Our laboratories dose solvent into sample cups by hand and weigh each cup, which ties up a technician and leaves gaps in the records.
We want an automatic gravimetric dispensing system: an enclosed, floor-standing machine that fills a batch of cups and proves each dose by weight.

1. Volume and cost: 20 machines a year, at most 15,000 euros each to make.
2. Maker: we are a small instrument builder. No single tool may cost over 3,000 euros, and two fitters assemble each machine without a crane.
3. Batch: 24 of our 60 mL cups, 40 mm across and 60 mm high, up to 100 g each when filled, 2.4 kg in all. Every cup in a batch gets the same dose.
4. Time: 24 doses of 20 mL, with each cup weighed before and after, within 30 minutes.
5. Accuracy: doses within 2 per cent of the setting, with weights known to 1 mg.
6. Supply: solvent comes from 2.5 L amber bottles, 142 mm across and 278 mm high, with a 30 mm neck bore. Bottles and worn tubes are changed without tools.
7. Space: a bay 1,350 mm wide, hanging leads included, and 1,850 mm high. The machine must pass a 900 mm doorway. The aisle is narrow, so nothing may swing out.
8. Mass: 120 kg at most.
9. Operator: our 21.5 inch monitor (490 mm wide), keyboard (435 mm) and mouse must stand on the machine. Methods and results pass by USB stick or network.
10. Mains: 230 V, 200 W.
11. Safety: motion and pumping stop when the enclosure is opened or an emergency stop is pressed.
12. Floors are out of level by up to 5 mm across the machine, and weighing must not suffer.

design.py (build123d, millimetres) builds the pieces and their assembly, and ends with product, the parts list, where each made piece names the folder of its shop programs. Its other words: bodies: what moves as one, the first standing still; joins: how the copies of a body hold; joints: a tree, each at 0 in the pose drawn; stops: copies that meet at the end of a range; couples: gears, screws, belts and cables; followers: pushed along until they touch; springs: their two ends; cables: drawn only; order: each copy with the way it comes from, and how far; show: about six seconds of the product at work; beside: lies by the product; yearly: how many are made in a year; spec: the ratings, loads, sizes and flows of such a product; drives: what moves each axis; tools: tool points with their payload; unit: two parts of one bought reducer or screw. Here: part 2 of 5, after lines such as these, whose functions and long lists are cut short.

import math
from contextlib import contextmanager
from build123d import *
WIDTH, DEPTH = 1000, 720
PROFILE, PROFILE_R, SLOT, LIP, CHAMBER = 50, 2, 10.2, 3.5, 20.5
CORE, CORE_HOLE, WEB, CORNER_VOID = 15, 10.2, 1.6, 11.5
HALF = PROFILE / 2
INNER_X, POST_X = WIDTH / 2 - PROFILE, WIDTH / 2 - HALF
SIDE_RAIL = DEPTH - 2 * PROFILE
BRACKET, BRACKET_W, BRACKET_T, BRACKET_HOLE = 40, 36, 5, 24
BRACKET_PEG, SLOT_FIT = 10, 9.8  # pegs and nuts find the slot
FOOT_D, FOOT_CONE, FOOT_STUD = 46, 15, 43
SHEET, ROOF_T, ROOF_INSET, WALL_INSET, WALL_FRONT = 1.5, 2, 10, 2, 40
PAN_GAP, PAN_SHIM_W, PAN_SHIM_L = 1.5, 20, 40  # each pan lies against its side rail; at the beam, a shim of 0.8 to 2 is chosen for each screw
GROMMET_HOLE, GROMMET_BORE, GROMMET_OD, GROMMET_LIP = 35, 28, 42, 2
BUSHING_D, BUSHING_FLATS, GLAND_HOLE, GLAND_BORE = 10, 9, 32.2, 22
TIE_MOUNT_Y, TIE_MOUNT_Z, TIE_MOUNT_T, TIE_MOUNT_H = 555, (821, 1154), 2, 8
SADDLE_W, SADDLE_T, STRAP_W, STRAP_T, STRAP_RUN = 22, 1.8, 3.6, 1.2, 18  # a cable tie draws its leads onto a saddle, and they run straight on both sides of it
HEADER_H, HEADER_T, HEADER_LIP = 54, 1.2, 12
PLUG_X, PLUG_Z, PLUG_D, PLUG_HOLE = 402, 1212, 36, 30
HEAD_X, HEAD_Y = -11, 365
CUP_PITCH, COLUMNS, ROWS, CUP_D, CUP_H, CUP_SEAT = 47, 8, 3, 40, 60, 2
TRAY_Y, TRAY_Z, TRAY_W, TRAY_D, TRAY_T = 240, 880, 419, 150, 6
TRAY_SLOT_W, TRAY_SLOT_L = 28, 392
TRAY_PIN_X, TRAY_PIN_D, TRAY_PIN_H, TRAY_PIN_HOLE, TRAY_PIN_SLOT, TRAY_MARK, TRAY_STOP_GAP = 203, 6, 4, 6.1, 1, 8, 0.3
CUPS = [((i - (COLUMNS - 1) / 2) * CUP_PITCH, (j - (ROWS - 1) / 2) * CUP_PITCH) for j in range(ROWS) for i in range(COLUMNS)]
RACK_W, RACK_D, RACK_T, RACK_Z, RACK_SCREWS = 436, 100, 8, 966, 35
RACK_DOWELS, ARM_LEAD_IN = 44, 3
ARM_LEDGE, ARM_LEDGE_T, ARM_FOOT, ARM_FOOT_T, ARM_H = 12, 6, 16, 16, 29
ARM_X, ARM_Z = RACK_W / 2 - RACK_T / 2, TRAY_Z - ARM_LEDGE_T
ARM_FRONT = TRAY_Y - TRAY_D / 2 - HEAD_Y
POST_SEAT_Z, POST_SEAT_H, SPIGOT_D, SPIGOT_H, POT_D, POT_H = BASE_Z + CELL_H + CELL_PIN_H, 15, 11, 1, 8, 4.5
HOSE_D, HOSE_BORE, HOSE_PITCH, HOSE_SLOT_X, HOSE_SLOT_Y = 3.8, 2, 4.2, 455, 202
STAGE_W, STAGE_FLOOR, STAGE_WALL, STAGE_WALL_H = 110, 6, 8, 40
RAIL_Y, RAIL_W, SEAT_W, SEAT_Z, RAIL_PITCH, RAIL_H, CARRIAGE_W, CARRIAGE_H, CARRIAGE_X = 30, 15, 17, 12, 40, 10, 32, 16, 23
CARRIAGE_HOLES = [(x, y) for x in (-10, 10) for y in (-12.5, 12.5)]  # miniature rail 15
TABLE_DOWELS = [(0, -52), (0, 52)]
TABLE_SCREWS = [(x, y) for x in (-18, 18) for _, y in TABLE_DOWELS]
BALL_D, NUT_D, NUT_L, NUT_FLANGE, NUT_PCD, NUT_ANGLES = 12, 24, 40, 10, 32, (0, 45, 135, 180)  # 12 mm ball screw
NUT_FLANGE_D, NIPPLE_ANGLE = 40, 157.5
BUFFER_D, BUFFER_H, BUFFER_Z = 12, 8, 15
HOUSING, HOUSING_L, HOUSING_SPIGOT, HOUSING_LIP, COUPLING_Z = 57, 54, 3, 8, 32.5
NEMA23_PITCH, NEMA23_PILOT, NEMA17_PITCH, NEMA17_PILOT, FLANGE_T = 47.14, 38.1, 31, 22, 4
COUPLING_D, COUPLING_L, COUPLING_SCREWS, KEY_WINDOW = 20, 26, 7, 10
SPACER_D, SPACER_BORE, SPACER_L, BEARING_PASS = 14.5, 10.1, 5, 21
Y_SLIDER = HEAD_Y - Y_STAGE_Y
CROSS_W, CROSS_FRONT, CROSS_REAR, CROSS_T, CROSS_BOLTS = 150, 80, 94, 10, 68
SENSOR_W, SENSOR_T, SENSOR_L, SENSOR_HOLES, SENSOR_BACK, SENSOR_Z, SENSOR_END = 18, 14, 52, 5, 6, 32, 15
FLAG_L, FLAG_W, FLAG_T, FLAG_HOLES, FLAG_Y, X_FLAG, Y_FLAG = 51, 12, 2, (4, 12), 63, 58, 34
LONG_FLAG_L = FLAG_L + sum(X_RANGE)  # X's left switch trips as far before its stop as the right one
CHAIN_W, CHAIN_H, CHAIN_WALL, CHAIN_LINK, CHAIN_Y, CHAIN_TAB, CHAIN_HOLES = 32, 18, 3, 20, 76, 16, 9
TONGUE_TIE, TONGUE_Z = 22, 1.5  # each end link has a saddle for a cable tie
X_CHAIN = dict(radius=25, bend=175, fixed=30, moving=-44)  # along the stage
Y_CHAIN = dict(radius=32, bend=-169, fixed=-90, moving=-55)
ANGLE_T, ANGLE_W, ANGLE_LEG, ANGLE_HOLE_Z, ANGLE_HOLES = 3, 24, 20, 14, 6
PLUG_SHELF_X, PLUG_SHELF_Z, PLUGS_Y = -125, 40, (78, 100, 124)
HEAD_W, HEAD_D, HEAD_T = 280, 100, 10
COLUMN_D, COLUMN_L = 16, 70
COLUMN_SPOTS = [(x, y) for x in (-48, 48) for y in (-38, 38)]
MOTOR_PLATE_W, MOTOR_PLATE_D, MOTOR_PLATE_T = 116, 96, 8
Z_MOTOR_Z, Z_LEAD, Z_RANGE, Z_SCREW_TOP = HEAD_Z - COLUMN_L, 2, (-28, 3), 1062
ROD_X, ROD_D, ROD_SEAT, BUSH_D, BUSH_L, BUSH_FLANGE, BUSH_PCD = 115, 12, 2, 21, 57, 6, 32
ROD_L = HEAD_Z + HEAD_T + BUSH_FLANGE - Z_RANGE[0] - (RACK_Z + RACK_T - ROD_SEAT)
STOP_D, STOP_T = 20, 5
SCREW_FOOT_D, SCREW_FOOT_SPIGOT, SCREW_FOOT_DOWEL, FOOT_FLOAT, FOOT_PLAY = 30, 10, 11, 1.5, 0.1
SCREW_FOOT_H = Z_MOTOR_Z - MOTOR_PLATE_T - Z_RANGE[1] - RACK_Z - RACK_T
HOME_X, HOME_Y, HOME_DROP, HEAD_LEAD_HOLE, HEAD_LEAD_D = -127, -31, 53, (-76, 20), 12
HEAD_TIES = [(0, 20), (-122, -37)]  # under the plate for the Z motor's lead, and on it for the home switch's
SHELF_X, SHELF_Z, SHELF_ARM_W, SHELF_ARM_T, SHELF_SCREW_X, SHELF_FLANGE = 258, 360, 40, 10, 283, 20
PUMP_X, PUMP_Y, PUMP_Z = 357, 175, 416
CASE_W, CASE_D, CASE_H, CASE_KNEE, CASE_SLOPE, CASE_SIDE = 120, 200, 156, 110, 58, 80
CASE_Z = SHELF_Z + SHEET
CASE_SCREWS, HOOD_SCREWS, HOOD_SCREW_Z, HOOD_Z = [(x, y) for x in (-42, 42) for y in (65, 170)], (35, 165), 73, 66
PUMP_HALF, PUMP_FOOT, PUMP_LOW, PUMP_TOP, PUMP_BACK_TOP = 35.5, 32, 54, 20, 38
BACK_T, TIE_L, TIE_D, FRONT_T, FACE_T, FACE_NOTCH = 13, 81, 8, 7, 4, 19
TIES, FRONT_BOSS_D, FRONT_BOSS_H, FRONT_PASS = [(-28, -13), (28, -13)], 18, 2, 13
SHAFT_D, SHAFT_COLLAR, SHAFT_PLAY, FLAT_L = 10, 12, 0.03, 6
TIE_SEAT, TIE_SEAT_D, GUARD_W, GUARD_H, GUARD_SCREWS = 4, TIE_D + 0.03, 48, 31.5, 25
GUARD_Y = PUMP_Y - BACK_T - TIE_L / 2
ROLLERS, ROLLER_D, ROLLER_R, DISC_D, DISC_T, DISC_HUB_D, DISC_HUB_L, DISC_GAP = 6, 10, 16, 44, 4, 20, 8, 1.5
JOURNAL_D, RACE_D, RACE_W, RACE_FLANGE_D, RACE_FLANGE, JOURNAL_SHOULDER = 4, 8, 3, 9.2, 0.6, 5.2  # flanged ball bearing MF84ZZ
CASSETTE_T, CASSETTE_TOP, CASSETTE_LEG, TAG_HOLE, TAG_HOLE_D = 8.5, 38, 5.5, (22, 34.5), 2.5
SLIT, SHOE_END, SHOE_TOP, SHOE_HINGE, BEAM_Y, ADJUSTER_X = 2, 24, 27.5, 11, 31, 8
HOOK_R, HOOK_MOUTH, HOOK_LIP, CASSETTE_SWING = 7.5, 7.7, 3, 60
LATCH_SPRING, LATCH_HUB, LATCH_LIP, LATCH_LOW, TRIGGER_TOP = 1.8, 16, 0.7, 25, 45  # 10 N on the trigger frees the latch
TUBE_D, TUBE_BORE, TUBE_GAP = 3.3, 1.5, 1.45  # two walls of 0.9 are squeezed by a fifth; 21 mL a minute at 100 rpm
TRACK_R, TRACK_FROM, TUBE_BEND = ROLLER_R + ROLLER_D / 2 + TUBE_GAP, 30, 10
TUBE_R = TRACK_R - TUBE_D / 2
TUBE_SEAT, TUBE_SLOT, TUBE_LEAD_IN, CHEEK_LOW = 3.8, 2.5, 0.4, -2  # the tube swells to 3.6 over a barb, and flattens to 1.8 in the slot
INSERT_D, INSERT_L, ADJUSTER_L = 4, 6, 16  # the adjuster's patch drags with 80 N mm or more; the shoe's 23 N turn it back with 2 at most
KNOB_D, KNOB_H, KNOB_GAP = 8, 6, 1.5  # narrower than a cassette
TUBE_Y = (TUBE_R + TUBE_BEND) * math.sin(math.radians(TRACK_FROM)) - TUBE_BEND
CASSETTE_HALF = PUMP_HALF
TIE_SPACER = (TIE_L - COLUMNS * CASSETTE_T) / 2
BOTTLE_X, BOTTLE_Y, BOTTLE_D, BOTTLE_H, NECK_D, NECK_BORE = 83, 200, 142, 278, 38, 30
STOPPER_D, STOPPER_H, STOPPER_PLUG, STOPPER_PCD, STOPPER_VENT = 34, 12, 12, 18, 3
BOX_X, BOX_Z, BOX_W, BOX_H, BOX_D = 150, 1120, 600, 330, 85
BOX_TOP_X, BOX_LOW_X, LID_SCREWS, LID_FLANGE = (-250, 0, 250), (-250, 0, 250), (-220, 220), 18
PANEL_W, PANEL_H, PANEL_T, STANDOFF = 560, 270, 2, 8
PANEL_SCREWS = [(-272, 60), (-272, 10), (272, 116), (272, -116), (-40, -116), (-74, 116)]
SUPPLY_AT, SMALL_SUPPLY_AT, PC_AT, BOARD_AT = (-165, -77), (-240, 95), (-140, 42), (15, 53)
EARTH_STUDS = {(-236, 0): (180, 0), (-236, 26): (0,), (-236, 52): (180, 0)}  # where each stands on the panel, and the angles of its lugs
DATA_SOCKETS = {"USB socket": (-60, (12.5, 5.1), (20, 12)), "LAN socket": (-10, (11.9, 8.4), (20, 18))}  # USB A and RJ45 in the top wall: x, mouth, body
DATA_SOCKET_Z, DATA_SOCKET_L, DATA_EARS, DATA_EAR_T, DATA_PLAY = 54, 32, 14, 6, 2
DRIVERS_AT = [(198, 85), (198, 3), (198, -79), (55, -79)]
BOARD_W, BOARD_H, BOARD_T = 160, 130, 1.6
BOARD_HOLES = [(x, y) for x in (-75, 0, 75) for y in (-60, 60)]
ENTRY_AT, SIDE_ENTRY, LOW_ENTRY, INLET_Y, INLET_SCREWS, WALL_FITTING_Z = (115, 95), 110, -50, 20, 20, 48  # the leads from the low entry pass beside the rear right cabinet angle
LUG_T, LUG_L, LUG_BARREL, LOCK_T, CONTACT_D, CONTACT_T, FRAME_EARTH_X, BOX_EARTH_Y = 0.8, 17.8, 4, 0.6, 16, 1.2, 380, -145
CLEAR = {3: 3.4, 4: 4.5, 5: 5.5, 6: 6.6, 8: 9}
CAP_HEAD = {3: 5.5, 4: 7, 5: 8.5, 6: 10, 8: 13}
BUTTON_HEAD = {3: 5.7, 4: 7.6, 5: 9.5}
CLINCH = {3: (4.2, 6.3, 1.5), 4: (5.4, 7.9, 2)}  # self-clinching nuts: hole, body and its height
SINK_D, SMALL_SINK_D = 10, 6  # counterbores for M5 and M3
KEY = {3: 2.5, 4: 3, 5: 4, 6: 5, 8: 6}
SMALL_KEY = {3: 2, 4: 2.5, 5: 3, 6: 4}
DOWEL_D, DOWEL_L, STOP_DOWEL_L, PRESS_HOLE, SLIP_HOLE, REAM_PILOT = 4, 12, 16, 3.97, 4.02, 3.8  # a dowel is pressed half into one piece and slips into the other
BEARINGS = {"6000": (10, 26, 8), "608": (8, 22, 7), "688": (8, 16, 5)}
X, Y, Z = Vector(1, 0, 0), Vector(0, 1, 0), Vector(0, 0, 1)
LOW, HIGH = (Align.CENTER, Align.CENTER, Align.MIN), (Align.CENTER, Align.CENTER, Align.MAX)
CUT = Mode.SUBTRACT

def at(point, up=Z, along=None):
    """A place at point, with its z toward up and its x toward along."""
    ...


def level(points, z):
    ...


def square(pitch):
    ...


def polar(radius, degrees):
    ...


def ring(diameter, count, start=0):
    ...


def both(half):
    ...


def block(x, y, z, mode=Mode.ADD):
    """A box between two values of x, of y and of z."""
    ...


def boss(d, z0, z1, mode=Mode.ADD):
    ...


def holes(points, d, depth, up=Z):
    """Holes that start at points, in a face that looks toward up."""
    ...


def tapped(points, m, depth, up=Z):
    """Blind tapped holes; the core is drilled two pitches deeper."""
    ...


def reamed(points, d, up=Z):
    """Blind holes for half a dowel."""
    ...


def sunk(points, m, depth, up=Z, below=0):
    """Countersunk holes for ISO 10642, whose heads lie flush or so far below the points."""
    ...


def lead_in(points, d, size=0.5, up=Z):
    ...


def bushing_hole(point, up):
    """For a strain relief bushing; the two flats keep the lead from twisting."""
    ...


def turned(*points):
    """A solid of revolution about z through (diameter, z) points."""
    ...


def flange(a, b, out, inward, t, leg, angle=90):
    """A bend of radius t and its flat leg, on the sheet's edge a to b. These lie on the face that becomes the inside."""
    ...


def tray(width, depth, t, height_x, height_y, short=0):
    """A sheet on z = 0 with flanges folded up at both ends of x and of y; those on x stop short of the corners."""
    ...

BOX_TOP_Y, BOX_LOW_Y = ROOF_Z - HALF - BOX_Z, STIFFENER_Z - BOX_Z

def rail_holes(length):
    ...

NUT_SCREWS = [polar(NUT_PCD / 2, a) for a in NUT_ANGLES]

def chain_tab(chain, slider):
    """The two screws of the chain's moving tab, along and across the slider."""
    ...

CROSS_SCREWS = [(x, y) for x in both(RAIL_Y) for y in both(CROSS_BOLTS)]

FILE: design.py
def make_cross_plate():
    """Joins the X slider to the back of the Y base."""
    with BuildPart() as plate:
        block(both(CROSS_W / 2), (-CROSS_FRONT, CROSS_REAR), (0, CROSS_T))
        fillet(plate.edges().filter_by(Axis.Z), 4)
        holes(level(TABLE_SCREWS + CROSS_SCREWS, CROSS_T), CLEAR[5], CROSS_T)
        holes(level(TABLE_DOWELS + [(0, y) for y in both(CROSS_BOLTS)], CROSS_T), SLIP_HOLE, CROSS_T)
        holes(level(TABLE_SCREWS, 0), SINK_D, 5.5, -Z)
        holes(level(CROSS_SCREWS, CROSS_T), SINK_D, 5.5)
        holes([(s * (X_FLAG + x), -FLAG_Y, CROSS_T) for s in (-1, 1) for x in FLAG_HOLES], 3, CROSS_T)
        holes(level(chain_tab(X_CHAIN, 0), CROSS_T), 3, CROSS_T)
    return plate.part


def switch_flag(length):
    with BuildPart() as flag:
        block((0, length), both(FLAG_W / 2), (0, FLAG_T))
        fillet(flag.edges().filter_by(Axis.Z), 1.5)
        holes([(x, 0, FLAG_T) for x in FLAG_HOLES], CLEAR[3], FLAG_T)
    return flag.part


def make_switch_flag():
    return switch_flag(FLAG_L)


def make_long_switch_flag():
    return switch_flag(LONG_FLAG_L)


def angle(reach, spots, d):
    """A shelf on z = 0 that reaches along y from a wall at y = 0, with a leg along z on that wall."""
    with BuildPart() as bracket:
        x, root = ANGLE_W / 2, 2 * ANGLE_T
        block(both(x), (root, reach), (0, ANGLE_T))
        fillet(bracket.edges().filter_by(Axis.Z).group_by(Axis.Y)[-1], 3)
        flange((-x, root, ANGLE_T), (x, root, ANGLE_T), -Y, Z, ANGLE_T, ANGLE_LEG - root)
        holes([(x, 0, ANGLE_HOLE_Z) for x in both(ANGLE_HOLES)], CLEAR[3], ANGLE_T, -Y)
        holes(level(spots, ANGLE_T), d, ANGLE_T)
    return bracket.part


def make_chain_bracket():
    middle = CHAIN_Y - STAGE_W / 2
    return angle(middle + CHAIN_W / 2, [(0, middle + y) for y in both(CHAIN_HOLES)], 3)


def make_plug_bracket():
    return angle(PLUGS_Y[-1] - STAGE_W / 2 + ANGLE_W / 2, [(0, y - STAGE_W / 2) for y in PLUGS_Y], 12.2)


def make_home_bracket():
    return angle(HOME_DROP + 6, [(x, HOME_DROP) for x in both(SENSOR_HOLES)], 3)


# Head and rack, drawn about the Z axis

BUSH_SCREWS = [(x + dx, dy) for x in both(ROD_X) for dx, dy in ring(BUSH_PCD, 4, 45)]
HEAD_SCREWS = [(y, x) for x, y in TABLE_SCREWS]
HOME_SCREWS = [(HOME_X + x, HOME_Y + ANGLE_HOLE_Z) for x in both(ANGLE_HOLES)]
Y_CHAIN_SCREWS = [(-y, x) for x, y in chain_tab(Y_CHAIN, Y_SLIDER)]
RACK_SPOTS, RACK_DOWEL_SPOTS = ([(x, y) for x in both(ARM_X) for y in both(half)] for half in (RACK_SCREWS, RACK_DOWELS))
Z_FLAG_AT = (HOME_X + FLAG_L - SENSOR_W / 2, HOME_Y - SENSOR_T / 2)


def make_head_plate():
    with BuildPart() as plate:
        Box(HEAD_W, HEAD_D, HEAD_T, align=LOW)
        fillet(plate.edges().filter_by(Axis.Z), 2)
        holes([(x, 0, HEAD_T) for x in both(ROD_X)], BUSH_D, HEAD_T)
        lead_in([(x, 0, HEAD_T) for x in both(ROD_X)], BUSH_D)
        holes(level(BUSH_SCREWS, HEAD_T), 4, HEAD_T)
        holes(level(HEAD_SCREWS, HEAD_T), CLEAR[5], HEAD_T)
        holes([(y, x, HEAD_T) for x, y in TABLE_DOWELS], SLIP_HOLE, HEAD_T)
        sunk(level(COLUMN_SPOTS, HEAD_T), 5, HEAD_T)
        holes(level([(FLAG_Y, s * (Y_FLAG + y)) for s in (-1, 1) for y in FLAG_HOLES] + HOME_SCREWS + Y_CHAIN_SCREWS, HEAD_T), 3, HEAD_T)
        holes([(*HEAD_LEAD_HOLE, HEAD_T)], HEAD_LEAD_D, HEAD_T)
        holes(level(HEAD_TIES, HEAD_T), 5, HEAD_T)
    return plate.part


def round_bar(d, length, m, depth):
    """A chamfered bar that is tapped at both ends."""
    with BuildPart() as bar:
        turned((0, 0), (d - 1, 0), (d, 0.5), (d, length - 0.5), (d - 1, length), (0, length))
        tapped([(0, 0, length)], m, depth)
        tapped([(0, 0, 0)], m, depth, -Z)
    return bar.part


def make_column():
    return round_bar(COLUMN_D, COLUMN_L, 5, 12)


def make_guide_rod():
    return round_bar(ROD_D, ROD_L, 6, 14)


def make_motor_plate():
    with BuildPart() as plate:
        Box(MOTOR_PLATE_W, MOTOR_PLATE_D, MOTOR_PLATE_T, align=LOW)
        fillet(plate.edges().filter_by(Axis.Z), 3)
        holes([(0, 0, MOTOR_PLATE_T)], NEMA17_PILOT + 0.1, MOTOR_PLATE_T)
        lead_in([(0, 0, MOTOR_PLATE_T)], NEMA17_PILOT + 0.1)
        holes(level(square(NEMA17_PITCH), MOTOR_PLATE_T), CLEAR[3], MOTOR_PLATE_T)
        holes(level(COLUMN_SPOTS, MOTOR_PLATE_T), CLEAR[5], MOTOR_PLATE_T)
    return plate.part


def make_stop_washer():
    with BuildPart() as washer:
        turned((0, 0), (STOP_D - 1, 0), (STOP_D, 0.5), (STOP_D, STOP_T - 0.5), (STOP_D - 1, STOP_T), (0, STOP_T))
        holes([(0, 0, STOP_T)], CLEAR[6], STOP_T)
    return washer.part


def make_screw_foot():
    """Holds the Z screw's M6 end, locked by a set screw; its top is the upper stop.
    The rack hangs on a washer under its spigot and floats sideways, so the screw finds its nut's axis; a dowel takes the torque."""
    with BuildPart() as foot:
        d, spigot, low = SCREW_FOOT_D, SCREW_FOOT_SPIGOT, -RACK_T - FOOT_PLAY
        turned((0, low), (spigot - 0.6, low), (spigot, low + 0.3), (spigot, 0), (d, 0), (d, SCREW_FOOT_H - 0.3), (d - 0.6, SCREW_FOOT_H), (0, SCREW_FOOT_H))
        holes([(0, 0, SCREW_FOOT_H)], 6, SCREW_FOOT_H - low)
        reamed([(SCREW_FOOT_DOWEL, 0, 0)], PRESS_HOLE, -Z)
        holes([(0, d / 2, SCREW_FOOT_H - 7)], 4, d / 2, Y)
    return foot.part


def make_rack_top():
    with BuildPart() as plate:
        Box(RACK_W, RACK_D, RACK_T, align=LOW)
        holes([(x, 0, RACK_T) for x in both(ROD_X)], CLEAR[6], RACK_T)
        holes([(x, 0, RACK_T) for x in both(ROD_X)], ROD_D + 0.1, ROD_SEAT)
        holes([(0, 0, RACK_T)], SCREW_FOOT_SPIGOT + FOOT_FLOAT, RACK_T)
        holes([(SCREW_FOOT_DOWEL, 0, RACK_T)], DOWEL_D + FOOT_FLOAT, RACK_T)
        holes(level(RACK_SPOTS, RACK_T), CLEAR[4], RACK_T)
        holes(level(RACK_DOWEL_SPOTS, RACK_T), SLIP_HOLE, RACK_T)
        holes([(Z_FLAG_AT[0] - x, Z_FLAG_AT[1], RACK_T) for x in FLAG_HOLES], 3, RACK_T)
    return plate.part


def make_rack_side():
    height = RACK_Z - ARM_Z - ARM_H
    with BuildPart() as side:
        block(both(RACK_D / 2), (0, height), both(RACK_T / 2))
        for y, up in ((0, -Y), (height, Y)):
            tapped([(x, y, 0) for x in both(RACK_SCREWS)], 4, 13, up)
            reamed([(x, y, 0) for x in both(RACK_DOWELS)], PRESS_HOLE, up)
    return side.part


TRAY_PINS = [(x, CUP_PITCH / 2) for x in both(TRAY_PIN_X)]  # both lie behind the middle, so the tray seats one way only
TRAY_STOPS = [(x, TRAY_D / 2 + TRAY_STOP_GAP + DOWEL_D / 2) for x in both(TRAY_PIN_X)]


def rack_arm(side):
    """A rib under the side plate, a ledge for the tray inside it and a foot outside."""
    with BuildPart() as arm:
        y = (ARM_FRONT, RACK_D / 2)
        block(both(RACK_T / 2), y, (0, ARM_H))
        chamfer(arm.edges().filter_by(Axis.Z).group_by(Axis.Y)[0].sort_by(Axis.X)[0 if side > 0 else -1], ARM_LEAD_IN)
        block((0, -side * (RACK_T / 2 + ARM_LEDGE)), y, (0, ARM_LEDGE_T))
        block((0, side * (RACK_T / 2 + ARM_FOOT)), y, (0, ARM_FOOT_T))
        holes([(0, y, ARM_H) for y in both(RACK_SCREWS)], CLEAR[4], ARM_H)
        reamed([(0, y, ARM_H) for y in both(RACK_DOWELS)], SLIP_HOLE)
        holes([(side * (TRAY_PIN_X - ARM_X), TRAY_Y - HEAD_Y + y, ARM_LEDGE_T) for _, y in (TRAY_PINS[0], TRAY_STOPS[0])], PRESS_HOLE, ARM_LEDGE_T)
    return arm.part


def make_left_arm():
    return rack_arm(-1)


def make_right_arm():
    return rack_arm(1)


def make_tray_pin():
    """Its cone draws the tray in from 2 mm off. A tray that perches on it still passes under the nozzles."""
    with BuildPart() as pin:
        low = 0.5 - ARM_LEDGE_T
        turned((0, low), (DOWEL_D - 0.6, low), (DOWEL_D, low + 0.3), (DOWEL_D, 0), (TRAY_PIN_D, 0), (TRAY_PIN_D, 1), (1.5, TRAY_PIN_H), (0, TRAY_PIN_H))
    return pin.part


def make_cup_tray():
    """Each cup stands in a seat astride its row's slot, through which the pan lifts it.
    A hole and a slot take the pins; the cut corner marks the first cup."""
    with BuildPart() as plate:
        with BuildSketch() as outline:
            Rectangle(TRAY_W, TRAY_D)
            chamfer(outline.vertices().group_by(Axis.X)[0].sort_by(Axis.Y)[0], TRAY_MARK)
            fillet(outline.vertices(), 2)
            with GridLocations(1, CUP_PITCH, 1, ROWS):
                RectangleRounded(TRAY_SLOT_L, TRAY_SLOT_W, 7, mode=CUT)
            with Locations(TRAY_PINS[0]):
                Circle(TRAY_PIN_HOLE / 2, mode=CUT)
            with Locations(TRAY_PINS[1]):
                SlotCenterToCenter(TRAY_PIN_SLOT, TRAY_PIN_HOLE, mode=CUT)
        extrude(amount=TRAY_T)
        holes(level(CUPS, TRAY_T), CUP_D + 1, CUP_SEAT)
    return plate.part


# Pump shelf and drive case

SHELF_BOLT_X = INNER_X - BRACKET_HOLE
PUMP_SPOTS = [(x, PUMP_Y + y) for x, y in CASE_SCREWS] + [(0, GUARD_Y + y) for y in both(GUARD_SCREWS)]


def make_shelf_arm():
    with BuildPart() as arm:
        block((SHELF_X - INNER_X, 0), both(SHELF_ARM_W / 2), (0, SHELF_ARM_T))
        holes([(-BRACKET_HOLE, 0, SHELF_ARM_T)], CLEAR[8], SHELF_ARM_T)
        holes([(-BRACKET_PEG, 0, SHELF_ARM_T)], SLOT, SHELF_ARM_T)
        holes([(SHELF_SCREW_X - INNER_X, 0, SHELF_ARM_T)], 5, SHELF_ARM_T)
    return arm.part


def make_shelf():
    """Drawn about the middle of the pump's width and the stand's depth."""
    with BuildPart() as shelf:
        left, right, y = SHELF_X + 2 * SHEET - PUMP_X, WIDTH / 2 - 5 - PUMP_X, SIDE_RAIL / 2 - 1
        block((left, INNER_X - 1 - PUMP_X), both(DEPTH / 2 - HALF + SHELF_ARM_W / 2), (0, SHEET))
        block((left, right), both(y), (0, SHEET))
        for x, out in ((left, -X), (right, X)):
            flange((x, -y, 0), (x, y, 0), out, -Z, SHEET, SHELF_FLANGE - 2 * SHEET)
        for x, m in ((SHELF_SCREW_X, 5), (SHELF_BOLT_X, 8)):
            holes([(x - PUMP_X, y, SHEET) for y in both(DEPTH / 2 - HALF)], CLEAR[m], SHEET)
        holes([(x, y - DEPTH / 2, SHEET) for x, y in PUMP_SPOTS], CLEAR[4], SHEET)
    return shelf.part


def make_pump_guard():  # keeps fingers from the rollers
    with BuildPart() as guard:
        t, x, y = SHEET, GUARD_W / 2 - 2 * SHEET, TIE_L / 2 - 1.5
        block(both(x), both(y), (0, t))
        for s in (-1, 1):
            flange((s * x, -y, t), (s * x, y, t), X * s, Z, t, GUARD_H - 2 * t)
        holes([(0, y, t) for y in both(GUARD_SCREWS)], CLEAR[4], t)
    return guard.part


CASE_SOCKET_Z, CASE_LEAD = 40, (-46, 0, 30)
KEYPAD_AT = Pos(0, 2 * SHEET, CASE_KNEE) * Rot(45, 0, 0) * Pos(0, CASE_SLOPE / 2, 2 * SHEET)


def make_pump_chassis():
    """Floor, sides, rear, and the front with its sloping keypad face, from one blank."""
    with BuildPart() as chassis:
        t, x = SHEET, CASE_W / 2 - 3 * SHEET
        block(both(x), (2 * t, CASE_D - 2 * t), (0, t))
        flange((-x, 2 * t, t), (x, 2 * t, t), -Y, Z, t, CASE_KNEE - 2 * t)
        flange((-x, t, CASE_KNEE), (x, t, CASE_KNEE), Z, Y, t, CASE_SLOPE, 45)
        flange((-x, CASE_D - 2 * t, t), (x, CASE_D - 2 * t, t), Y, Z, t, CASE_H - 4 * t)
        for s in (-1, 1):
            flange((s * x, 2 * t, t), (s * x, CASE_D - 2 * t, t), X * s, Z, t, CASE_SIDE - 2 * t)
        holes(level(CASE_SCREWS, t), CLEAR[4], t)
        holes([(CASE_W / 2, y, HOOD_SCREW_Z) for y in HOOD_SCREWS], CLINCH[3][0], CASE_W, X)
        holes([(0, 0, PUMP_Z - CASE_Z)], BEARINGS["6000"][1] + 0.3, t, -Y)
        holes([(x, 0, PUMP_Z - CASE_Z + z) for x, z in square(NEMA23_PITCH)], CLEAR[5], t, -Y)
        holes([(0, CASE_D, CASE_SOCKET_Z)], 12.2, t, Y)
        bushing_hole(CASE_LEAD, -Y)
        with BuildSketch(Plane(KEYPAD_AT)):  # for the keypad's tail and its plug
            SlotOverall(18, 8)
        extrude(amount=-t, mode=CUT)
    return chassis.part


def make_pump_hood():
    with BuildPart() as hood:
        t, x, front = SHEET, CASE_W / 2 - 2 * SHEET, CASE_H - CASE_KNEE - 2
        block(both(x), (front, CASE_D), (CASE_H - t, CASE_H))
        for s in (-1, 1):
            flange((s * x, front, CASE_H - t), (s * x, CASE_D, CASE_H - t), X * s, -Z, t, CASE_H - 2 * t - HOOD_Z)
            with BuildSketch(Plane.YZ.offset(s * (CASE_W / 2 - t))):
                Polygon((0, HOOD_Z), (front, HOOD_Z), (front, CASE_H - 2 * t), (front - 2, CASE_H - 2 * t), (0, CASE_KNEE + 1), align=None)
            extrude(amount=s * t)
        holes([(CASE_W / 2, y, HOOD_SCREW_Z) for y in HOOD_SCREWS], CLEAR[3], CASE_W, X)
        with BuildSketch(Plane.YZ):  # vents
            with Locations((120, 115)), GridLocations(10, 1, 9, 1):
                SlotOverall(40, 4, rotation=90)
        extrude(amount=CASE_W / 2, both=True, mode=CUT)
    return hood.part


# Pump head, drawn about the rotor's axis

DISC_Z = (BACK_T + DISC_GAP, BACK_T + TIE_L - DISC_GAP)
FRONT_Z = BACK_T + TIE_L
PUMP_COUPLING_Z = -SHEET - COUPLING_Z


def pump_outline(top):
    """Barrel sides, which are widest at the tie rods."""
    with BuildSketch() as outline:
        with BuildLine():
            ThreePointArc((PUMP_FOOT, -PUMP_LOW), (PUMP_HALF, TIES[0][1]), (PUMP_FOOT + 1, PUMP_BACK_TOP))
            mirror(about=Plane.YZ)
            Line((-PUMP_FOOT, -PUMP_LOW), (PUMP_FOOT, -PUMP_LOW))
            Line((-PUMP_FOOT - 1, PUMP_BACK_TOP), (PUMP_FOOT + 1, PUMP_BACK_TOP))
        make_face()
        with Locations((0, (top - PUMP_LOW) / 2)):
            Rectangle(4 * PUMP_HALF, top + PUMP_LOW, mode=Mode.INTERSECT)
        fillet([v for v in outline.vertices() if abs(v.X) > 1], 2.5)
    return outline.sketch


def make_pump_back_plate():
    with BuildPart() as plate:
        extrude(pump_outline(PUMP_BACK_TOP), BACK_T, dir=Z)
        holes([(0, 0, 0)], BEARINGS["6000"][1], HOUSING_SPIGOT - SHEET + BEARINGS["6000"][2], -Z)
        holes([(0, 0, 0)], BEARING_PASS, BACK_T, -Z)
        lead_in([(0, 0, 0)], BEARINGS["6000"][1], up=-Z)
        holes(level(square(NEMA23_PITCH), BACK_T), 5, BACK_T)
        sunk(level(TIES, 0), 4, BACK_T, -Z)
        holes(level(TIES, BACK_T), TIE_SEAT_D, TIE_SEAT)
    return plate.part


def make_pump_front_plate():
    """The 688 floats in its pocket."""
    with BuildPart() as plate:
        extrude(pump_outline(PUMP_TOP), FRONT_T, dir=Z)
        boss(FRONT_BOSS_D, FRONT_T, FRONT_T + FRONT_BOSS_H)
        holes([(0, 0, 0)], BEARINGS["688"][1], BEARINGS["688"][2] + 0.4, -Z)
        holes(level(TIES, 0), TIE_SEAT_D, TIE_SEAT, -Z)
        holes([(0, 0, 0)], FRONT_PASS, FRONT_T + FRONT_BOSS_H, -Z)
        lead_in([(0, 0, 0)], BEARINGS["688"][1], 0.3, -Z)
        holes(level(TIES, FRONT_T), CLEAR[4], FRONT_T)
    return plate.part


def make_pump_face():
    with BuildPart() as face:
        with BuildSketch() as outline:
            add(pump_outline(-4))
            Circle(FACE_NOTCH, mode=CUT)
            fillet([v for v in outline.vertices() if abs(math.hypot(v.X, v.Y) - FACE_NOTCH) < 0.01 and abs(v.X) > 1], 6)
        extrude(amount=FACE_T, dir=Z)
        holes(level(TIES, FACE_T), CLEAR[4], FACE_T)
    return face.part


def make_tie_rod():
    return round_bar(TIE_D, TIE_L + 2 * TIE_SEAT, 4, 11)


def make_cassette_spacer():
    with BuildPart() as spacer:
        turned((TIE_D + 0.2, 0), (11.4, 0), (12, 0.3), (12, TIE_SPACER - 0.4), (11.4, TIE_SPACER - 0.1), (TIE_D + 0.2, TIE_SPACER - 0.1))
    return spacer.part


SHAFT_FLATS = [(PUMP_COUPLING_Z + COUPLING_SCREWS, 3.5), (DISC_Z[0] + DISC_T + DISC_HUB_L / 2, 4.5), (DISC_Z[1] - DISC_T - DISC_HUB_L / 2, 4.5)]


def make_pump_shaft():
    with BuildPart() as shaft:
        rear, front, hub = PUMP_COUPLING_Z + 0.5, FRONT_Z + 6, DISC_T + DISC_HUB_L
        d, end, collar = SHAFT_D - SHAFT_PLAY, BEARINGS["688"][0] - SHAFT_PLAY, (DISC_Z[0] + hub, DISC_Z[1] - hub)
        drive_end = [(end - 1, rear), (end, rear + 0.5), (end, rear + 14), (d - 1, rear + 14), (d, rear + 14.5), (d, collar[0])]
        free_end = [(d, collar[1]), (d, FRONT_Z - 0.2), (d - 0.4, FRONT_Z), (end, FRONT_Z), (end, front - 0.5), (end - 1, front)]
        turned((0, rear), *drive_end, *[(SHAFT_COLLAR, z) for z in collar], *free_end, (0, front))
        for z, flat in SHAFT_FLATS:
            block(both(d), (flat, d), (z - FLAT_L / 2, z + FLAT_L / 2), CUT)
    return shaft.part


ROLLER_SPOTS = ring(2 * ROLLER_R, ROLLERS)


def make_rotor_disc():
    with BuildPart() as disc:
        top = DISC_T + DISC_HUB_L
        turned((SHAFT_D, 0), (DISC_D - 1, 0), (DISC_D, 0.5), (DISC_D, DISC_T), (DISC_HUB_D, DISC_T), (DISC_HUB_D, top - 0.5), (DISC_HUB_D - 1, top), (SHAFT_D, top))
        holes(level(ROLLER_SPOTS, DISC_T), RACE_D, DISC_T)
        holes([(0, DISC_HUB_D / 2, DISC_T + DISC_HUB_L / 2)], 4, DISC_HUB_D / 2, Y)
    return disc.part

def make_roller():
    """Its shoulders touch only the inner rings of its two bearings."""
    with BuildPart() as roller:
        shoulder, pin = (DISC_Z[1] - DISC_Z[0]) / 2 - DISC_T - RACE_FLANGE, JOURNAL_D - 0.02
        body, end = shoulder - 0.3, shoulder + RACE_W + 0.5
        half = [(ROLLER_D, body - 0.4), (ROLLER_D - 0.8, body), (JOURNAL_SHOULDER, body), (JOURNAL_SHOULDER, shoulder), (pin, shoulder), (pin, end - 0.3), (pin - 0.6, end), (0, end)]
        turned(*[(d, -z) for d, z in half[::-1]], *half)
    return roller.part


SHOE_SLIT, TRIGGER_SLIT = SHOE_END + SLIT / 2, SHOE_END + 1.5 * SLIT + LATCH_SPRING
CASSETTE_SLITS = [[(SHOE_SLIT, TUBE_Y - 1), (SHOE_SLIT, BEAM_Y - SLIT / 2), (-SHOE_END, BEAM_Y - SLIT / 2), (-SHOE_END, SHOE_HINGE)],
                  [(SHOE_SLIT, SHOE_TOP + SLIT / 2), (-SHOE_END, SHOE_TOP + SLIT / 2)],
                  [(TRIGGER_SLIT, CASSETTE_TOP + SLIT), (TRIGGER_SLIT, LATCH_HUB + SLIT / 2)]]


def make_cassette():
    """It clips on the left tie rod, swings down and latches under the right one; unlatched, it leaves its tube slack.
    The right leg rocks on a leaf, and the trigger above it meets the beam once the latch is free.
    The track is a shoe that hinges at the left. The set screw over it trims this channel's squeeze by 0.1 a quarter turn; its locking patch is squeezed in a brass insert.
    A tube with both connectors on is stretched a little and pressed through the slot in each leg's cheek; it then draws its barbs into the seats."""
    half, leg, knee = CASSETTE_HALF, CASSETTE_HALF - CASSETTE_LEG, TUBE_BEND - TUBE_D / 2
    centre, cheek, middle = Vector(*polar(TUBE_R + TUBE_BEND, TRACK_FROM)), SHOE_END + SLIT, (CASSETTE_T - 0.1) / 2
    heel = (cheek, centre.Y - math.sqrt(knee**2 - (centre.X - cheek) ** 2))
    (tie_x, tie_y), seat, corner, trigger = TIES[1], TIE_D + 0.06, 1.6, TRIGGER_SLIT + SLIT / 2
    lip = (tie_x - LATCH_LIP, tie_y - TIE_D / 2)
    with BuildPart() as cassette:
        with BuildSketch() as outline:
            with BuildLine():
                ThreePointArc((0, TRACK_R), polar(TRACK_R, 60), polar(TRACK_R, TRACK_FROM))
                ThreePointArc(polar(TRACK_R, TRACK_FROM), centre + Vector(*polar(knee, -110)), heel)
                Polyline(heel, (cheek, TUBE_Y - TUBE_SEAT), (leg, CHEEK_LOW), (leg, tie_y), (half, tie_y), (half, CASSETTE_TOP), (0, CASSETTE_TOP))
                mirror(about=Plane.YZ)
            make_face()
            chamfer(outline.vertices().group_by(Axis.Y)[-1].sort_by(Axis.X)[0], 4)
            fillet(outline.vertices().sort_by_distance((-heel[0], heel[1], 0))[0], corner)
            Polygon((trigger, CASSETTE_TOP), (half, CASSETTE_TOP), (half, TRIGGER_TOP - 1), (half - 1, TRIGGER_TOP), (trigger + 1, TRIGGER_TOP), (trigger, TRIGGER_TOP - 1), align=None)
            Polygon((half, tie_y), (lip[0], tie_y), (lip[0], lip[1] - 1), (tie_x + TIE_D / 2 + 0.5, -LATCH_LOW), (half, -LATCH_LOW), align=None)
            with Locations((tie_x, tie_y + 0.2)):
                SlotCenterToCenter(0.4, seat, rotation=90, mode=CUT)
            with Locations(TIES[0]):
                Circle(HOOK_R)
                Circle(seat / 2, mode=CUT)
                mouth = [(0, HOOK_MOUTH / 2), (HOOK_LIP - 1, HOOK_MOUTH / 2), (HOOK_LIP, TIE_D / 2 + 0.3), (HOOK_LIP, HOOK_R), (HOOK_R, HOOK_R)]
                Polygon(*[(x, -y) for x, y in mouth], *mouth[::-1], align=None, mode=CUT)
            for slit in CASSETTE_SLITS:
                for a, b in zip(slit, slit[1:]):
                    SlotCenterPoint((Vector(a) + Vector(b)) / 2, b, SLIT, mode=CUT)
            with Locations(TAG_HOLE):
                Circle(TAG_HOLE_D / 2, mode=CUT)
        extrude(amount=2 * middle, dir=Z)
        for s in (-1, 1):
            holes([(s * half, TUBE_Y, middle)], TUBE_SEAT, half - SHOE_END, X * s)
            lead_in([(s * half, TUBE_Y, middle)], TUBE_SEAT, TUBE_LEAD_IN, X * s)
            block((s * SHOE_END, s * half), (TUBE_Y - TUBE_SLOT / 2, TUBE_Y + TUBE_SLOT / 2), (middle, CASSETTE_T), CUT)
        holes([(ADJUSTER_X, CASSETTE_TOP, middle)], INSERT_D, CASSETTE_TOP - BEAM_Y, Y)
    return cassette.part


def make_trim_knob():
    """Bonded on the adjuster's end. Three of its twelve flutes are a quarter turn."""
    with BuildPart() as knob:
        turned((3, 0), (KNOB_D, 0), (KNOB_D, KNOB_H - 0.5), (KNOB_D - 1, KNOB_H), (3, KNOB_H))
        holes(level(ring(KNOB_D, 12, 15), KNOB_H), 1, KNOB_H)
    return knob.part


STOPPER_HOLES = ring(STOPPER_PCD, COLUMNS, 22.5)


def make_stopper():
    """Eight hoses pass round a vent."""
    with BuildPart() as stopper:
        plug = NECK_BORE - 0.4
        turned((STOPPER_VENT, -STOPPER_PLUG), (plug - 2, -STOPPER_PLUG), (plug, 1 - STOPPER_PLUG), (plug, 0), (STOPPER_D, 0), (STOPPER_D, STOPPER_H - 2), (STOPPER_D - 4, STOPPER_H), (STOPPER_VENT, STOPPER_H))
        holes(level(STOPPER_HOLES, STOPPER_H), HOSE_D + 0.4, STOPPER_H + STOPPER_PLUG)
    return stopper.part


# Electrics box


def make_electrics_box():
    with BuildPart() as box:
        tray(BOX_W, BOX_H, SHEET, BOX_D, BOX_D - SHEET)
        holes([(x, BOX_TOP_Y, SHEET) for x in BOX_TOP_X], CLEAR[5], SHEET)
        holes([(x, BOX_LOW_Y, SHEET) for x in BOX_LOW_X], CLEAR[4], SHEET)
        holes(level(PANEL_SCREWS, SHEET), CLINCH[3][0], SHEET)
        holes([(*ENTRY_AT, SHEET)], GROMMET_OD + 3, SHEET)
        holes([(x, BOX_H / 2, BOX_D - 8) for x in LID_SCREWS], CLINCH[3][0], BOX_H, Y)
        holes([(LOW_ENTRY, -BOX_H / 2, WALL_FITTING_Z)], GLAND_HOLE, SHEET, -Y)
        holes([(-BOX_W / 2, BOX_EARTH_Y, WALL_FITTING_Z)], 5, SHEET, -X)
        holes([(-BOX_W / 2, SIDE_ENTRY, WALL_FITTING_Z)], GLAND_HOLE, SHEET, -X)
        holes([(-BOX_W / 2, INLET_Y, WALL_FITTING_Z + z) for z in both(INLET_SCREWS)], CLINCH[3][0], SHEET, -X)
        with BuildSketch(Plane.YZ.offset(-BOX_W / 2)):  # IEC 60320 C14 inlet with switch and fuse
            with Locations((INLET_Y, WALL_FITTING_Z)):
                RectangleRounded(47.7, 27.7, 1.5)
        extrude(amount=SHEET, mode=CUT)
        for x, _, body in DATA_SOCKETS.values():
            extrude(at((x, BOX_H / 2, DATA_SOCKET_Z), Y) * plug_section(*[side - 2 * DATA_PLAY for side in body]), -SHEET, mode=CUT)
            holes([(x + ear, BOX_H / 2, DATA_SOCKET_Z) for ear in both(DATA_EARS)], CLEAR[3], SHEET, Y)
    return box.part


def make_electrics_lid():
    with BuildPart() as lid:
        x, y = BOX_W / 2, BOX_H / 2 - SHEET
        block(both(x), both(y), (0, SHEET))
        for s in (-1, 1):
            flange((-x, s * y, 0), (x, s * y, 0), Y * s, -Z, SHEET, LID_FLANGE - 2 * SHEET)
        holes([(x, BOX_H, -8) for x in LID_SCREWS], CLEAR[3], 2 * BOX_H, Y)
        with BuildSketch():
            with GridLocations(24, 220, 20, 2):
                SlotOverall(50, 4, rotation=90)
        extrude(amount=SHEET, mode=CUT)
    return lid.part


def about(centre, points):
    return [(centre[0] + x, centre[1] + y) for x, y in points]


SUPPLY_HOLES, SMALL_SUPPLY_HOLES = [(x, y) for x in both(75) for y in both(25)], [(-19.5, 0), (19.5, 0)]
DRIVER_HOLES, PC_HOLES = [(-56, 0), (56, 0)], square(75)
DRIVER_SPOTS = [p for centre in DRIVERS_AT for p in about(centre, DRIVER_HOLES)]


def make_electrics_panel():
    with BuildPart() as panel:
        Box(PANEL_W, PANEL_H, PANEL_T, align=LOW)
        fillet(panel.edges().filter_by(Axis.Z), 3)
        holes(level(PANEL_SCREWS + about(SMALL_SUPPLY_AT, SMALL_SUPPLY_HOLES), PANEL_T), CLEAR[3], PANEL_T)
        holes(level(about(SUPPLY_AT, SUPPLY_HOLES) + about(PC_AT, PC_HOLES), PANEL_T), CLEAR[4], PANEL_T)
        holes(level(DRIVER_SPOTS, PANEL_T), CLINCH[4][0], PANEL_T)
        holes(level(EARTH_STUDS, PANEL_T), 5, PANEL_T)
        holes(level(about(BOARD_AT, BOARD_HOLES), PANEL_T), CLINCH[3][0], PANEL_T)
        holes([(*ENTRY_AT, PANEL_T)], GROMMET_OD + 3, PANEL_T)
    return panel.part


def make_control_board():
    with BuildPart() as board:
        Box(BOARD_W, BOARD_H, BOARD_T, align=LOW)
        holes(level(BOARD_HOLES, BOARD_T), 3.2, BOARD_T)
    return board.part


# Standard parts


def hexagon(flats, z0, z1, mode=Mode.ADD):
    with BuildSketch(Plane.XY.offset(z0)) as section:
        RegularPolygon(flats / 2, 6, major_radius=False)
    extrude(section.sketch, z1 - z0, mode=mode)


def make_screw(standard, m, length):
    with BuildPart() as screw:
        shank = [(0, -length), (0.8 * m, -length), (m, 0.1 * m - length)]
        if standard == "ISO4762":
            turned(*shank, (m, 0), (CAP_HEAD[m], 0), (CAP_HEAD[m], 0.9 * m), (CAP_HEAD[m] - 0.2 * m, m), (0, m))
            hexagon(KEY[m], 0.45 * m, m, CUT)
        elif standard == "ISO7380":
            turned(*shank, (m, 0), (BUTTON_HEAD[m], 0), (BUTTON_HEAD[m], 0.08 * m), (0.8 * BUTTON_HEAD[m], 0.33 * m), (0.45 * BUTTON_HEAD[m], 0.55 * m), (0, 0.55 * m))
            hexagon(SMALL_KEY[m], 0.2 * m, m, CUT)
        elif standard == "ISO10642":
            turned(*shank, (m, -0.62 * m), (2.24 * m, 0), (0, 0))
            hexagon(SMALL_KEY[m], -0.4 * m, 0, CUT)
        else:
            turned(*shank, (m, 0), (0, 0))
            hexagon(m / 2, -0.5 * m, 0, CUT)
    return screw.part


def make_nut(m, flats, height):
    with BuildPart() as nut:
        hexagon(flats, 0, height)
        boss(m, 0, height, CUT)
    return nut.part


def make_sleeve(bore, d, length):
    with BuildPart() as sleeve:
        boss(d, 0, length)
        boss(bore, 0, length, CUT)
    return sleeve.part


def make_deck_shim():
    """It spans the profile's slot, and its tail stands out under the pan's flange."""
    with BuildPart() as shim:
        with BuildSketch():
            with Locations((0, -PAN_SHIM_L / 8)):
                RectangleRounded(PAN_SHIM_W, PAN_SHIM_L, 2)
            SlotCenterPoint((0, PAN_SHIM_L / 2), (0, 0), CLEAR[5], mode=CUT)
        extrude(amount=PAN_GAP)
    return shim.part


def make_clinch_nut(m):
    with BuildPart() as nut:
        shank, d, height = CLINCH[m]
        turned((m, -0.9), (shank, -0.9), (shank, 0), (d, 0), (d, height), (m, height))
    return nut.part


def make_insert():
    with BuildPart() as insert:
        turned((3, -INSERT_L), (INSERT_D, -INSERT_L), (INSERT_D, 0), (3, 0))
    return insert.part


def make_earth_stud():
    with BuildPart() as stud:
        turned((0, 0), (5, 0), (5, 19.4), (3.8, 20), (0, 20))
    return stud.part


def make_earth_lug():
    """The wire leaves along x."""
    with BuildPart() as lug:
        boss(9.5, 0, LUG_T)
        block((0, 7.3), both(1.7), (0, LUG_T))
        boss(5.3, 0, LUG_T, CUT)
        with BuildSketch(Plane.YZ.offset(6.5)), Locations((0, LUG_BARREL / 2 + 0.1)):
            Circle(LUG_BARREL / 2)
            Circle(LUG_BARREL / 2 - 0.6, mode=CUT)
        extrude(amount=LUG_L - 6.5)
    return lug.part


def make_bearing_ring(number, inner):
    bore, d, width = BEARINGS[number]
    return make_sleeve(bore, bore + 0.32 * (d - bore), width) if inner else make_sleeve(bore + 0.355 * (d - bore), d, width)


def make_roller_bearing(inner):
    """The flange's seat lies on z = 0."""
    with BuildPart() as race:
        low = RACE_FLANGE - RACE_W
        if inner:
            turned((JOURNAL_D, low), (JOURNAL_SHOULDER, low), (JOURNAL_SHOULDER, RACE_FLANGE), (JOURNAL_D, RACE_FLANGE))
        else:
            bore = JOURNAL_SHOULDER + 0.2
            turned((bore, low), (RACE_D - 0.3, low), (RACE_D, low + 0.15), (RACE_D, 0), (RACE_FLANGE_D, 0), (RACE_FLANGE_D, RACE_FLANGE), (bore, RACE_FLANGE))
    return race.part


def make_dowel(length):
    with BuildPart() as dowel:
        turned((0, 0), (DOWEL_D - 0.8, 0), (DOWEL_D, 0.4), (DOWEL_D, length - 0.4), (DOWEL_D - 0.8, length), (0, length))
    return dowel.part


def make_pot_magnet():
    with BuildPart() as magnet:
        boss(POT_D, 0, POT_H)
    return magnet.part


def make_tie_mount():
    """The leads run along x. The tie passes under the saddle and over the screw's head."""
    with BuildPart() as mount:
        under = TIE_MOUNT_H - SADDLE_T
        block(both(7), both(SADDLE_W / 2), (0, TIE_MOUNT_H))
        fillet(mount.edges().filter_by(Axis.Z), 2)
        boss(BUTTON_HEAD[5] + 1, TIE_MOUNT_T, TIE_MOUNT_H, CUT)
        block(both(STRAP_W / 2 + 0.7), both(SADDLE_W / 2), (under - STRAP_T - 0.2, under), CUT)
        holes([(0, 0, TIE_MOUNT_T)], CLEAR[5], TIE_MOUNT_T)
    return mount.part


def make_cable_tie(bundle):
    """Drawn tight and cut off, round a saddle whose top is z = 0 and the leads that lie on it."""
    r, edge = bundle / 2, SADDLE_W / 2
    lean = math.degrees(math.acos(r / math.hypot(edge, r)) - math.atan(r / edge))
    x, y = polar(r, lean)
    with BuildPart() as tie:
        with BuildSketch() as inside:
            with BuildLine():
                Polyline((-x, r + y), (-edge, 0), (-edge, -SADDLE_T), (edge, -SADDLE_T), (edge, 0), (x, r + y))
                ThreePointArc((x, r + y), (0, bundle), (-x, r + y))
            make_face()
            loop = inside.sketch_local.face()
            offset(amount=STRAP_T)
            add(loop, mode=CUT)
        extrude(Plane.YZ * inside.sketch, STRAP_W / 2, both=True)
        block(both(3.2), both(3.1), (bundle, bundle + 4.6))
    return tie.part


def make_hammer_nut(m):
    """Drawn turned and tight, with its shoulders on z = 0. Its spring stands on the slot's floor and keeps it where it is put."""
    with BuildPart() as nut:
        with BuildSketch(Plane.YZ):
            Polygon((-9.75, 0), (-9.75, -3.5), (-7.25, -6), (7.25, -6), (9.75, -3.5), (9.75, 0), align=None)
        extrude(amount=4.9, both=True)
        for length, height, mode in ((19.5, -6, Mode.INTERSECT), (9.8, 2.5, Mode.ADD)):
            with BuildSketch() as plan:
                Rectangle(9.8, length)
                fillet([v for v in plan.vertices() if v.X * v.Y > 0], 4.41)
            extrude(amount=height, mode=mode)
        boss(m, -6, 2.5, CUT)
        boss(SLOT_FIT - 0.2, -6, LIP + CORE / 2 - HALF)
        boss(SLOT_FIT - 1.2, -6, LIP + CORE / 2 - HALF, CUT)
    return nut.part


def make_corner_bracket():
    with BuildPart() as bracket:
        with BuildSketch(Plane.XZ):
            Polygon((0, 0), (BRACKET, 0), (BRACKET, BRACKET_T + 1), (BRACKET_T + 1, BRACKET), (0, BRACKET), align=None)
        extrude(amount=BRACKET_W / 2, both=True)
        block((BRACKET_T, BRACKET), both(BRACKET_W / 2 - 3), (BRACKET_T, BRACKET), CUT)
        holes([(BRACKET_HOLE, 0, BRACKET_T)], CLEAR[8], BRACKET_T)
        holes([(BRACKET_T, 0, BRACKET_HOLE)], CLEAR[8], BRACKET_T, X)
        with Locations((BRACKET_PEG, 0, 0), at((0, 0, BRACKET_PEG), X)):
            Cylinder(SLOT_FIT / 2, 2, align=HIGH)
    return bracket.part


def make_levelling_foot():
    with BuildPart() as foot:
        turned((0, 0), (FOOT_D, 0), (FOOT_D, 4), (20, FOOT_CONE), (10, FOOT_CONE), (10, FOOT_STUD - 1), (8, FOOT_STUD), (0, FOOT_STUD))
        hexagon(16, FOOT_CONE, FOOT_CONE + 4)
    return foot.part


def make_grommet(hole=GROMMET_HOLE, bore=GROMMET_BORE, d=GROMMET_OD, panel=SHEET):
    """The panel lies from z = 0 down."""
    with BuildPart() as grommet:
        lip = GROMMET_LIP
        turned((bore, -panel - lip), (hole - 0.5, -panel - lip), (hole + 2.4, -panel), (hole, -panel), (hole, 0), (d, 0), (d - lip, lip), (bore, lip))
    return grommet.part


def make_strain_relief():
    """Two hinged halves close round the lead and snap in together; the panel lies from z = 0 down."""
    d, cord, neck, head, head_t, tail = BUSHING_D, 5, 2.1, 13, 5.6, 8.4
    with BuildPart() as bushing:
        boss(d - 0.2, -neck, 0)
        with Locations((0, 0, -tail)):
            Cone(d / 2 - 0.9, d / 2 + 0.5, tail - neck, align=LOW)
        block(both(d), both(BUSHING_FLATS / 2 - 0.1), (-tail, 0), Mode.INTERSECT)
        with BuildSketch():
            Circle(head / 2)
            Rectangle(head, BUSHING_FLATS + 2.4, mode=Mode.INTERSECT)
        extrude(amount=head_t)
        fillet(bushing.faces().sort_by(Axis.Z)[-1].edges(), 0.8)
        for y, z, length in ((0, -tail, tail + head_t), (0.5, -tail, 0.4 * tail), (-0.5, -0.35 * tail, 0.4 * tail), (0.5, 0.4 * head_t, 0.4 * tail)):
            with BuildSketch(Plane.XY.offset(z)), Locations((0, y)):
                RectangleRounded(cord, cord, cord / 2 - 0.01)
            extrude(amount=length, mode=CUT)
        block(both(d), both(0.15), (-tail, 0), CUT)
        block((-head, 0), both(0.15), (0, head_t), CUT)
    return bushing.part


def make_cable_gland():
    """The panel lies from z = 0 down."""
    with BuildPart() as gland:
        turned((0, -10), (32, -10), (32, 0), (36, 0), (36, 26), (28, 35), (0, 35))
        hexagon(36, 0, 8)
        hexagon(36, 12, 24)
        boss(GLAND_BORE, -10, 35, CUT)
    return gland.part


def make_header_plug():
    with BuildPart() as plug:
        d, t = PLUG_HOLE, HEADER_T
        turned((0, 2), (PLUG_D - 3, 2), (PLUG_D, 0.8), (PLUG_D, 0), (d - 0.1, 0), (d - 0.1, -t), (d + 0.8, -t - 0.1), (d - 1, -8), (d - 2.6, -8), (d - 2.6, 0), (0, 0))
        for turn in (0, 45, 90, 135):
            with Locations(Rot(0, 0, turn)):
                block(both(d), both(1), (-8, 0), CUT)
    return plug.part


# Guides, screws and motors


def rail_section(play):
    w, n, h = RAIL_W / 2 + play, 6.3 + play, RAIL_H
    half = [(w, -play), (w, 0.45 * h), (n, 0.58 * h), (n, 0.68 * h), (w, 0.8 * h), (w, 0.95 * h + play), (w - 0.5, h + play)]
    with BuildSketch(Plane.YZ) as section:
        Polygon(*half, *[(-y, z) for y, z in half[::-1]], align=None)
    return section.sketch


def make_rail(length):
    with BuildPart() as rail:
        extrude(rail_section(0), length / 2, both=True)
        spots = [(x, 0, RAIL_H) for x in rail_holes(length)]
        holes(spots, 3.5, RAIL_H)
        holes(spots, 6, 4.5)
    return rail.part


def make_carriage():
    with BuildPart() as carriage:
        block(both(13.35), both(CARRIAGE_W / 2), (4, CARRIAGE_H))
        block(both(21.05), both(15.5), (4, CARRIAGE_H - 0.6))
        extrude(rail_section(0.15), 22, both=True, mode=CUT)
        holes(level(CARRIAGE_HOLES, CARRIAGE_H), 3, 4)
    return carriage.part


def make_ball_screw(length):
    """z = 0 is the shoulder for the fixed bearings; the lock nuts' M10 x 1 and the drive end lie below. The 608's seat is ground to m5."""
    with BuildPart() as screw:
        turned((0, -51), (7, -51), (8, -50.5), (8, -36), (9, -36), (10, -35.5), (10, 0), (BALL_D, 0), (BALL_D, length), (8.008, length), (8.008, length + 9.5), (7, length + 10), (0, length + 10))
        block(both(4), (3.5, 4), (-51, -39), CUT)
    return screw.part


def make_ball_nut():
    """A cup grease nipple stands in its flange."""
    with BuildPart() as nut:
        with BuildSketch():
            Circle(NUT_FLANGE_D / 2)
            Rectangle(NUT_FLANGE_D, 30, mode=Mode.INTERSECT)
        extrude(amount=-NUT_FLANGE)
        nipple = Plane((*polar(NUT_FLANGE_D / 2 - 0.5, NIPPLE_ANGLE), -NUT_FLANGE / 2), Z, (*polar(1, NIPPLE_ANGLE), 0))
        with BuildSketch(nipple):
            RegularPolygon(3.5, 6, major_radius=False)
        extrude(amount=3.5)
        with Locations(nipple.offset(3.5)):
            Cone(0.8, 2.5, 1.5, align=HIGH, mode=CUT)
        boss(NUT_D - 0.02, 0, NUT_L - NUT_FLANGE)
        boss(BALL_D, -NUT_FLANGE, NUT_L, CUT)
        holes(level(NUT_SCREWS + [polar(NUT_PCD / 2, a) for a in (225, 315)], 0), CLEAR[4], NUT_FLANGE)
    return nut.part


def make_buffer():
    with BuildPart() as buffer:
        turned((0, -6), (4, -6), (4, 0), (BUFFER_D, 0), (BUFFER_D, BUFFER_H - 1), (BUFFER_D - 2, BUFFER_H), (0, BUFFER_H))
    return buffer.part


def make_coupling(bore):
    """The driven shaft of 8 lies below z = 0, the motor's above."""
    with BuildPart() as coupling:
        boss(COUPLING_D, -COUPLING_L / 2, COUPLING_L / 2)
        boss(8, -COUPLING_L / 2, 0, CUT)
        boss(bore, 0, COUPLING_L / 2, CUT)
        for z, s in ((-2.4, 1), (-0.8, -1), (0.8, 1), (2.4, -1)):
            block((-5 * s, COUPLING_D * s), both(COUPLING_D), (z - 0.25, z + 0.25), CUT)
        holes([(0, COUPLING_D / 2, z) for z in both(COUPLING_SCREWS)], 4, COUPLING_D / 2, Y)
    return coupling.part


# side, length, hole pitch, pilot, its height, shaft, its length, front cap, rear cap, corner chamfer
NEMA = {17: (42.3, 40, NEMA17_PITCH, NEMA17_PILOT, 2, 5, 24, 8, 9, 4.5), 23: (56.4, 56, NEMA23_PITCH, NEMA23_PILOT, 1.6, 8, 21, 5, 14, 4)}


def motor_slice(size, z0, z1, pockets=False):
    side, pitch, corner = NEMA[size][0], NEMA[size][2], NEMA[size][9]
    with BuildPart() as body:
        block(both(side / 2), both(side / 2), (z0, z1))
        chamfer(body.edges().filter_by(Axis.Z), corner)
        if pockets:
            with BuildSketch(Plane.XY.offset(z0)):
                with Locations(*square(pitch + 10.4)):
                    RectangleRounded(20, 20, 4.8)
            extrude(amount=z1 - z0, mode=CUT)
    return body.part


def make_motor_caps(size, bore=0):
    """The flange lies on z = 0 and the leads plug in at -y."""
    side, length, pitch, pilot, rise, shaft, _, front, rear, _ = NEMA[size]
    with BuildPart() as caps:
        add(motor_slice(size, -front, 0))
        add(motor_slice(size, -length, rear - length, size == 23))
        boss(pilot, 0, rise)
        boss(shaft + 0.2, 1 - front, rise, CUT)
        if bore:
            boss(bore, -length, rise, CUT)
        holes(level(square(pitch), 0), *((3, 4.5) if size == 17 else (5.1, front)))
        block(both(7), (-side / 2 - 4, -side / 2), (1 - length, rear - 1 - length))
    return caps.part


def make_motor_stator(size, bore=0):
    length, front, rear = NEMA[size][1], NEMA[size][7], NEMA[size][8]
    with BuildPart() as stator:
        add(motor_slice(size, rear - length, -front, size == 23))
        if bore:
            boss(bore, -length, 0, CUT)
    return stator.part


def make_motor_shaft(size):
    d, length, front = NEMA[size][5:8]
    with BuildPart() as shaft:
        turned((0, 1.2 - front), (d, 1.2 - front), (d, length - 0.3), (d - 0.6, length), (0, length))
        block(both(d), (d / 2 - 0.5, d), (length - 15, length), CUT)
    return shaft.part


def make_z_rotor():
    """The hollow rotor is the nut of the Z screw."""
    with BuildPart() as rotor:
        turned((8, -3), (11.8, -3), (11.8, -8.2), (21.8, -8.2), (21.8, -30.8), (11.8, -30.8), (11.8, -38), (8.6, -38), (8.6, -20), (8, -20))
    return rotor.part


Z_SCREW_L = Z_SCREW_TOP - RACK_Z - RACK_T - SCREW_FOOT_H


def make_z_screw():
    with BuildPart() as screw:
        turned((0, -14), (5, -14), (6, -13.5), (6, 0), (8, 0), (8, Z_SCREW_L - 1), (6, Z_SCREW_L), (0, Z_SCREW_L))
    return screw.part


def make_ball_bush():
    """The flange's seat lies on z = 0, the sleeve below."""
    with BuildPart() as bush:
        turned((ROD_D + 0.04, BUSH_FLANGE - BUSH_L), (BUSH_D - 0.8, BUSH_FLANGE - BUSH_L), (BUSH_D, BUSH_FLANGE - BUSH_L + 0.4), (BUSH_D, 0), (42, 0), (42, BUSH_FLANGE), (ROD_D + 0.04, BUSH_FLANGE))
        holes(level(ring(BUSH_PCD, 4, 45), BUSH_FLANGE), 4.5, BUSH_FLANGE)
        holes(level(ring(BUSH_PCD, 4, 45), BUSH_FLANGE), 7.5, 4.1)
    return bush.part


def make_chain_end():
    """The drag chain's last link, with its tab along x and a tongue beyond it, to which the leads are tied."""
    with BuildPart() as end:
        block((-CHAIN_LINK, 0), both(CHAIN_W / 2), (0, CHAIN_H))
        block((-CHAIN_LINK, 0), both(CHAIN_W / 2 - CHAIN_WALL), (CHAIN_WALL, CHAIN_H - CHAIN_WALL), CUT)
        block((0, CHAIN_TAB), both(CHAIN_W / 2), (0, CHAIN_WALL))
        tongue, tip = (TONGUE_Z, TONGUE_Z + SADDLE_T), TONGUE_TIE + STRAP_W
        block((CHAIN_TAB - 3, tip), both(SADDLE_W / 2), tongue)
        block((tip - 1, tip + 2), both(SADDLE_W / 2 + 2), tongue)
        holes([(CHAIN_TAB / 2, y, CHAIN_WALL) for y in both(CHAIN_HOLES)], CLEAR[3], CHAIN_WALL)
    return end.part


# Switches, plugs and lamps


def make_limit_switch():
    """Its back lies on z = 0; it senses toward +y, and its lead leaves toward -y."""
    with BuildPart() as switch:
        block(both(SENSOR_W / 2), (-SENSOR_BACK, SENSOR_L - SENSOR_BACK), (0, SENSOR_T))
        chamfer(switch.edges().filter_by(Axis.Y), 1)
        holes([(x, 0, SENSOR_T) for x in both(SENSOR_HOLES)], 3.2, SENSOR_T)
    return switch.part


def make_box(x, y, z):
    with BuildPart() as box:
        Box(x, y, z, align=LOW)
    return box.part
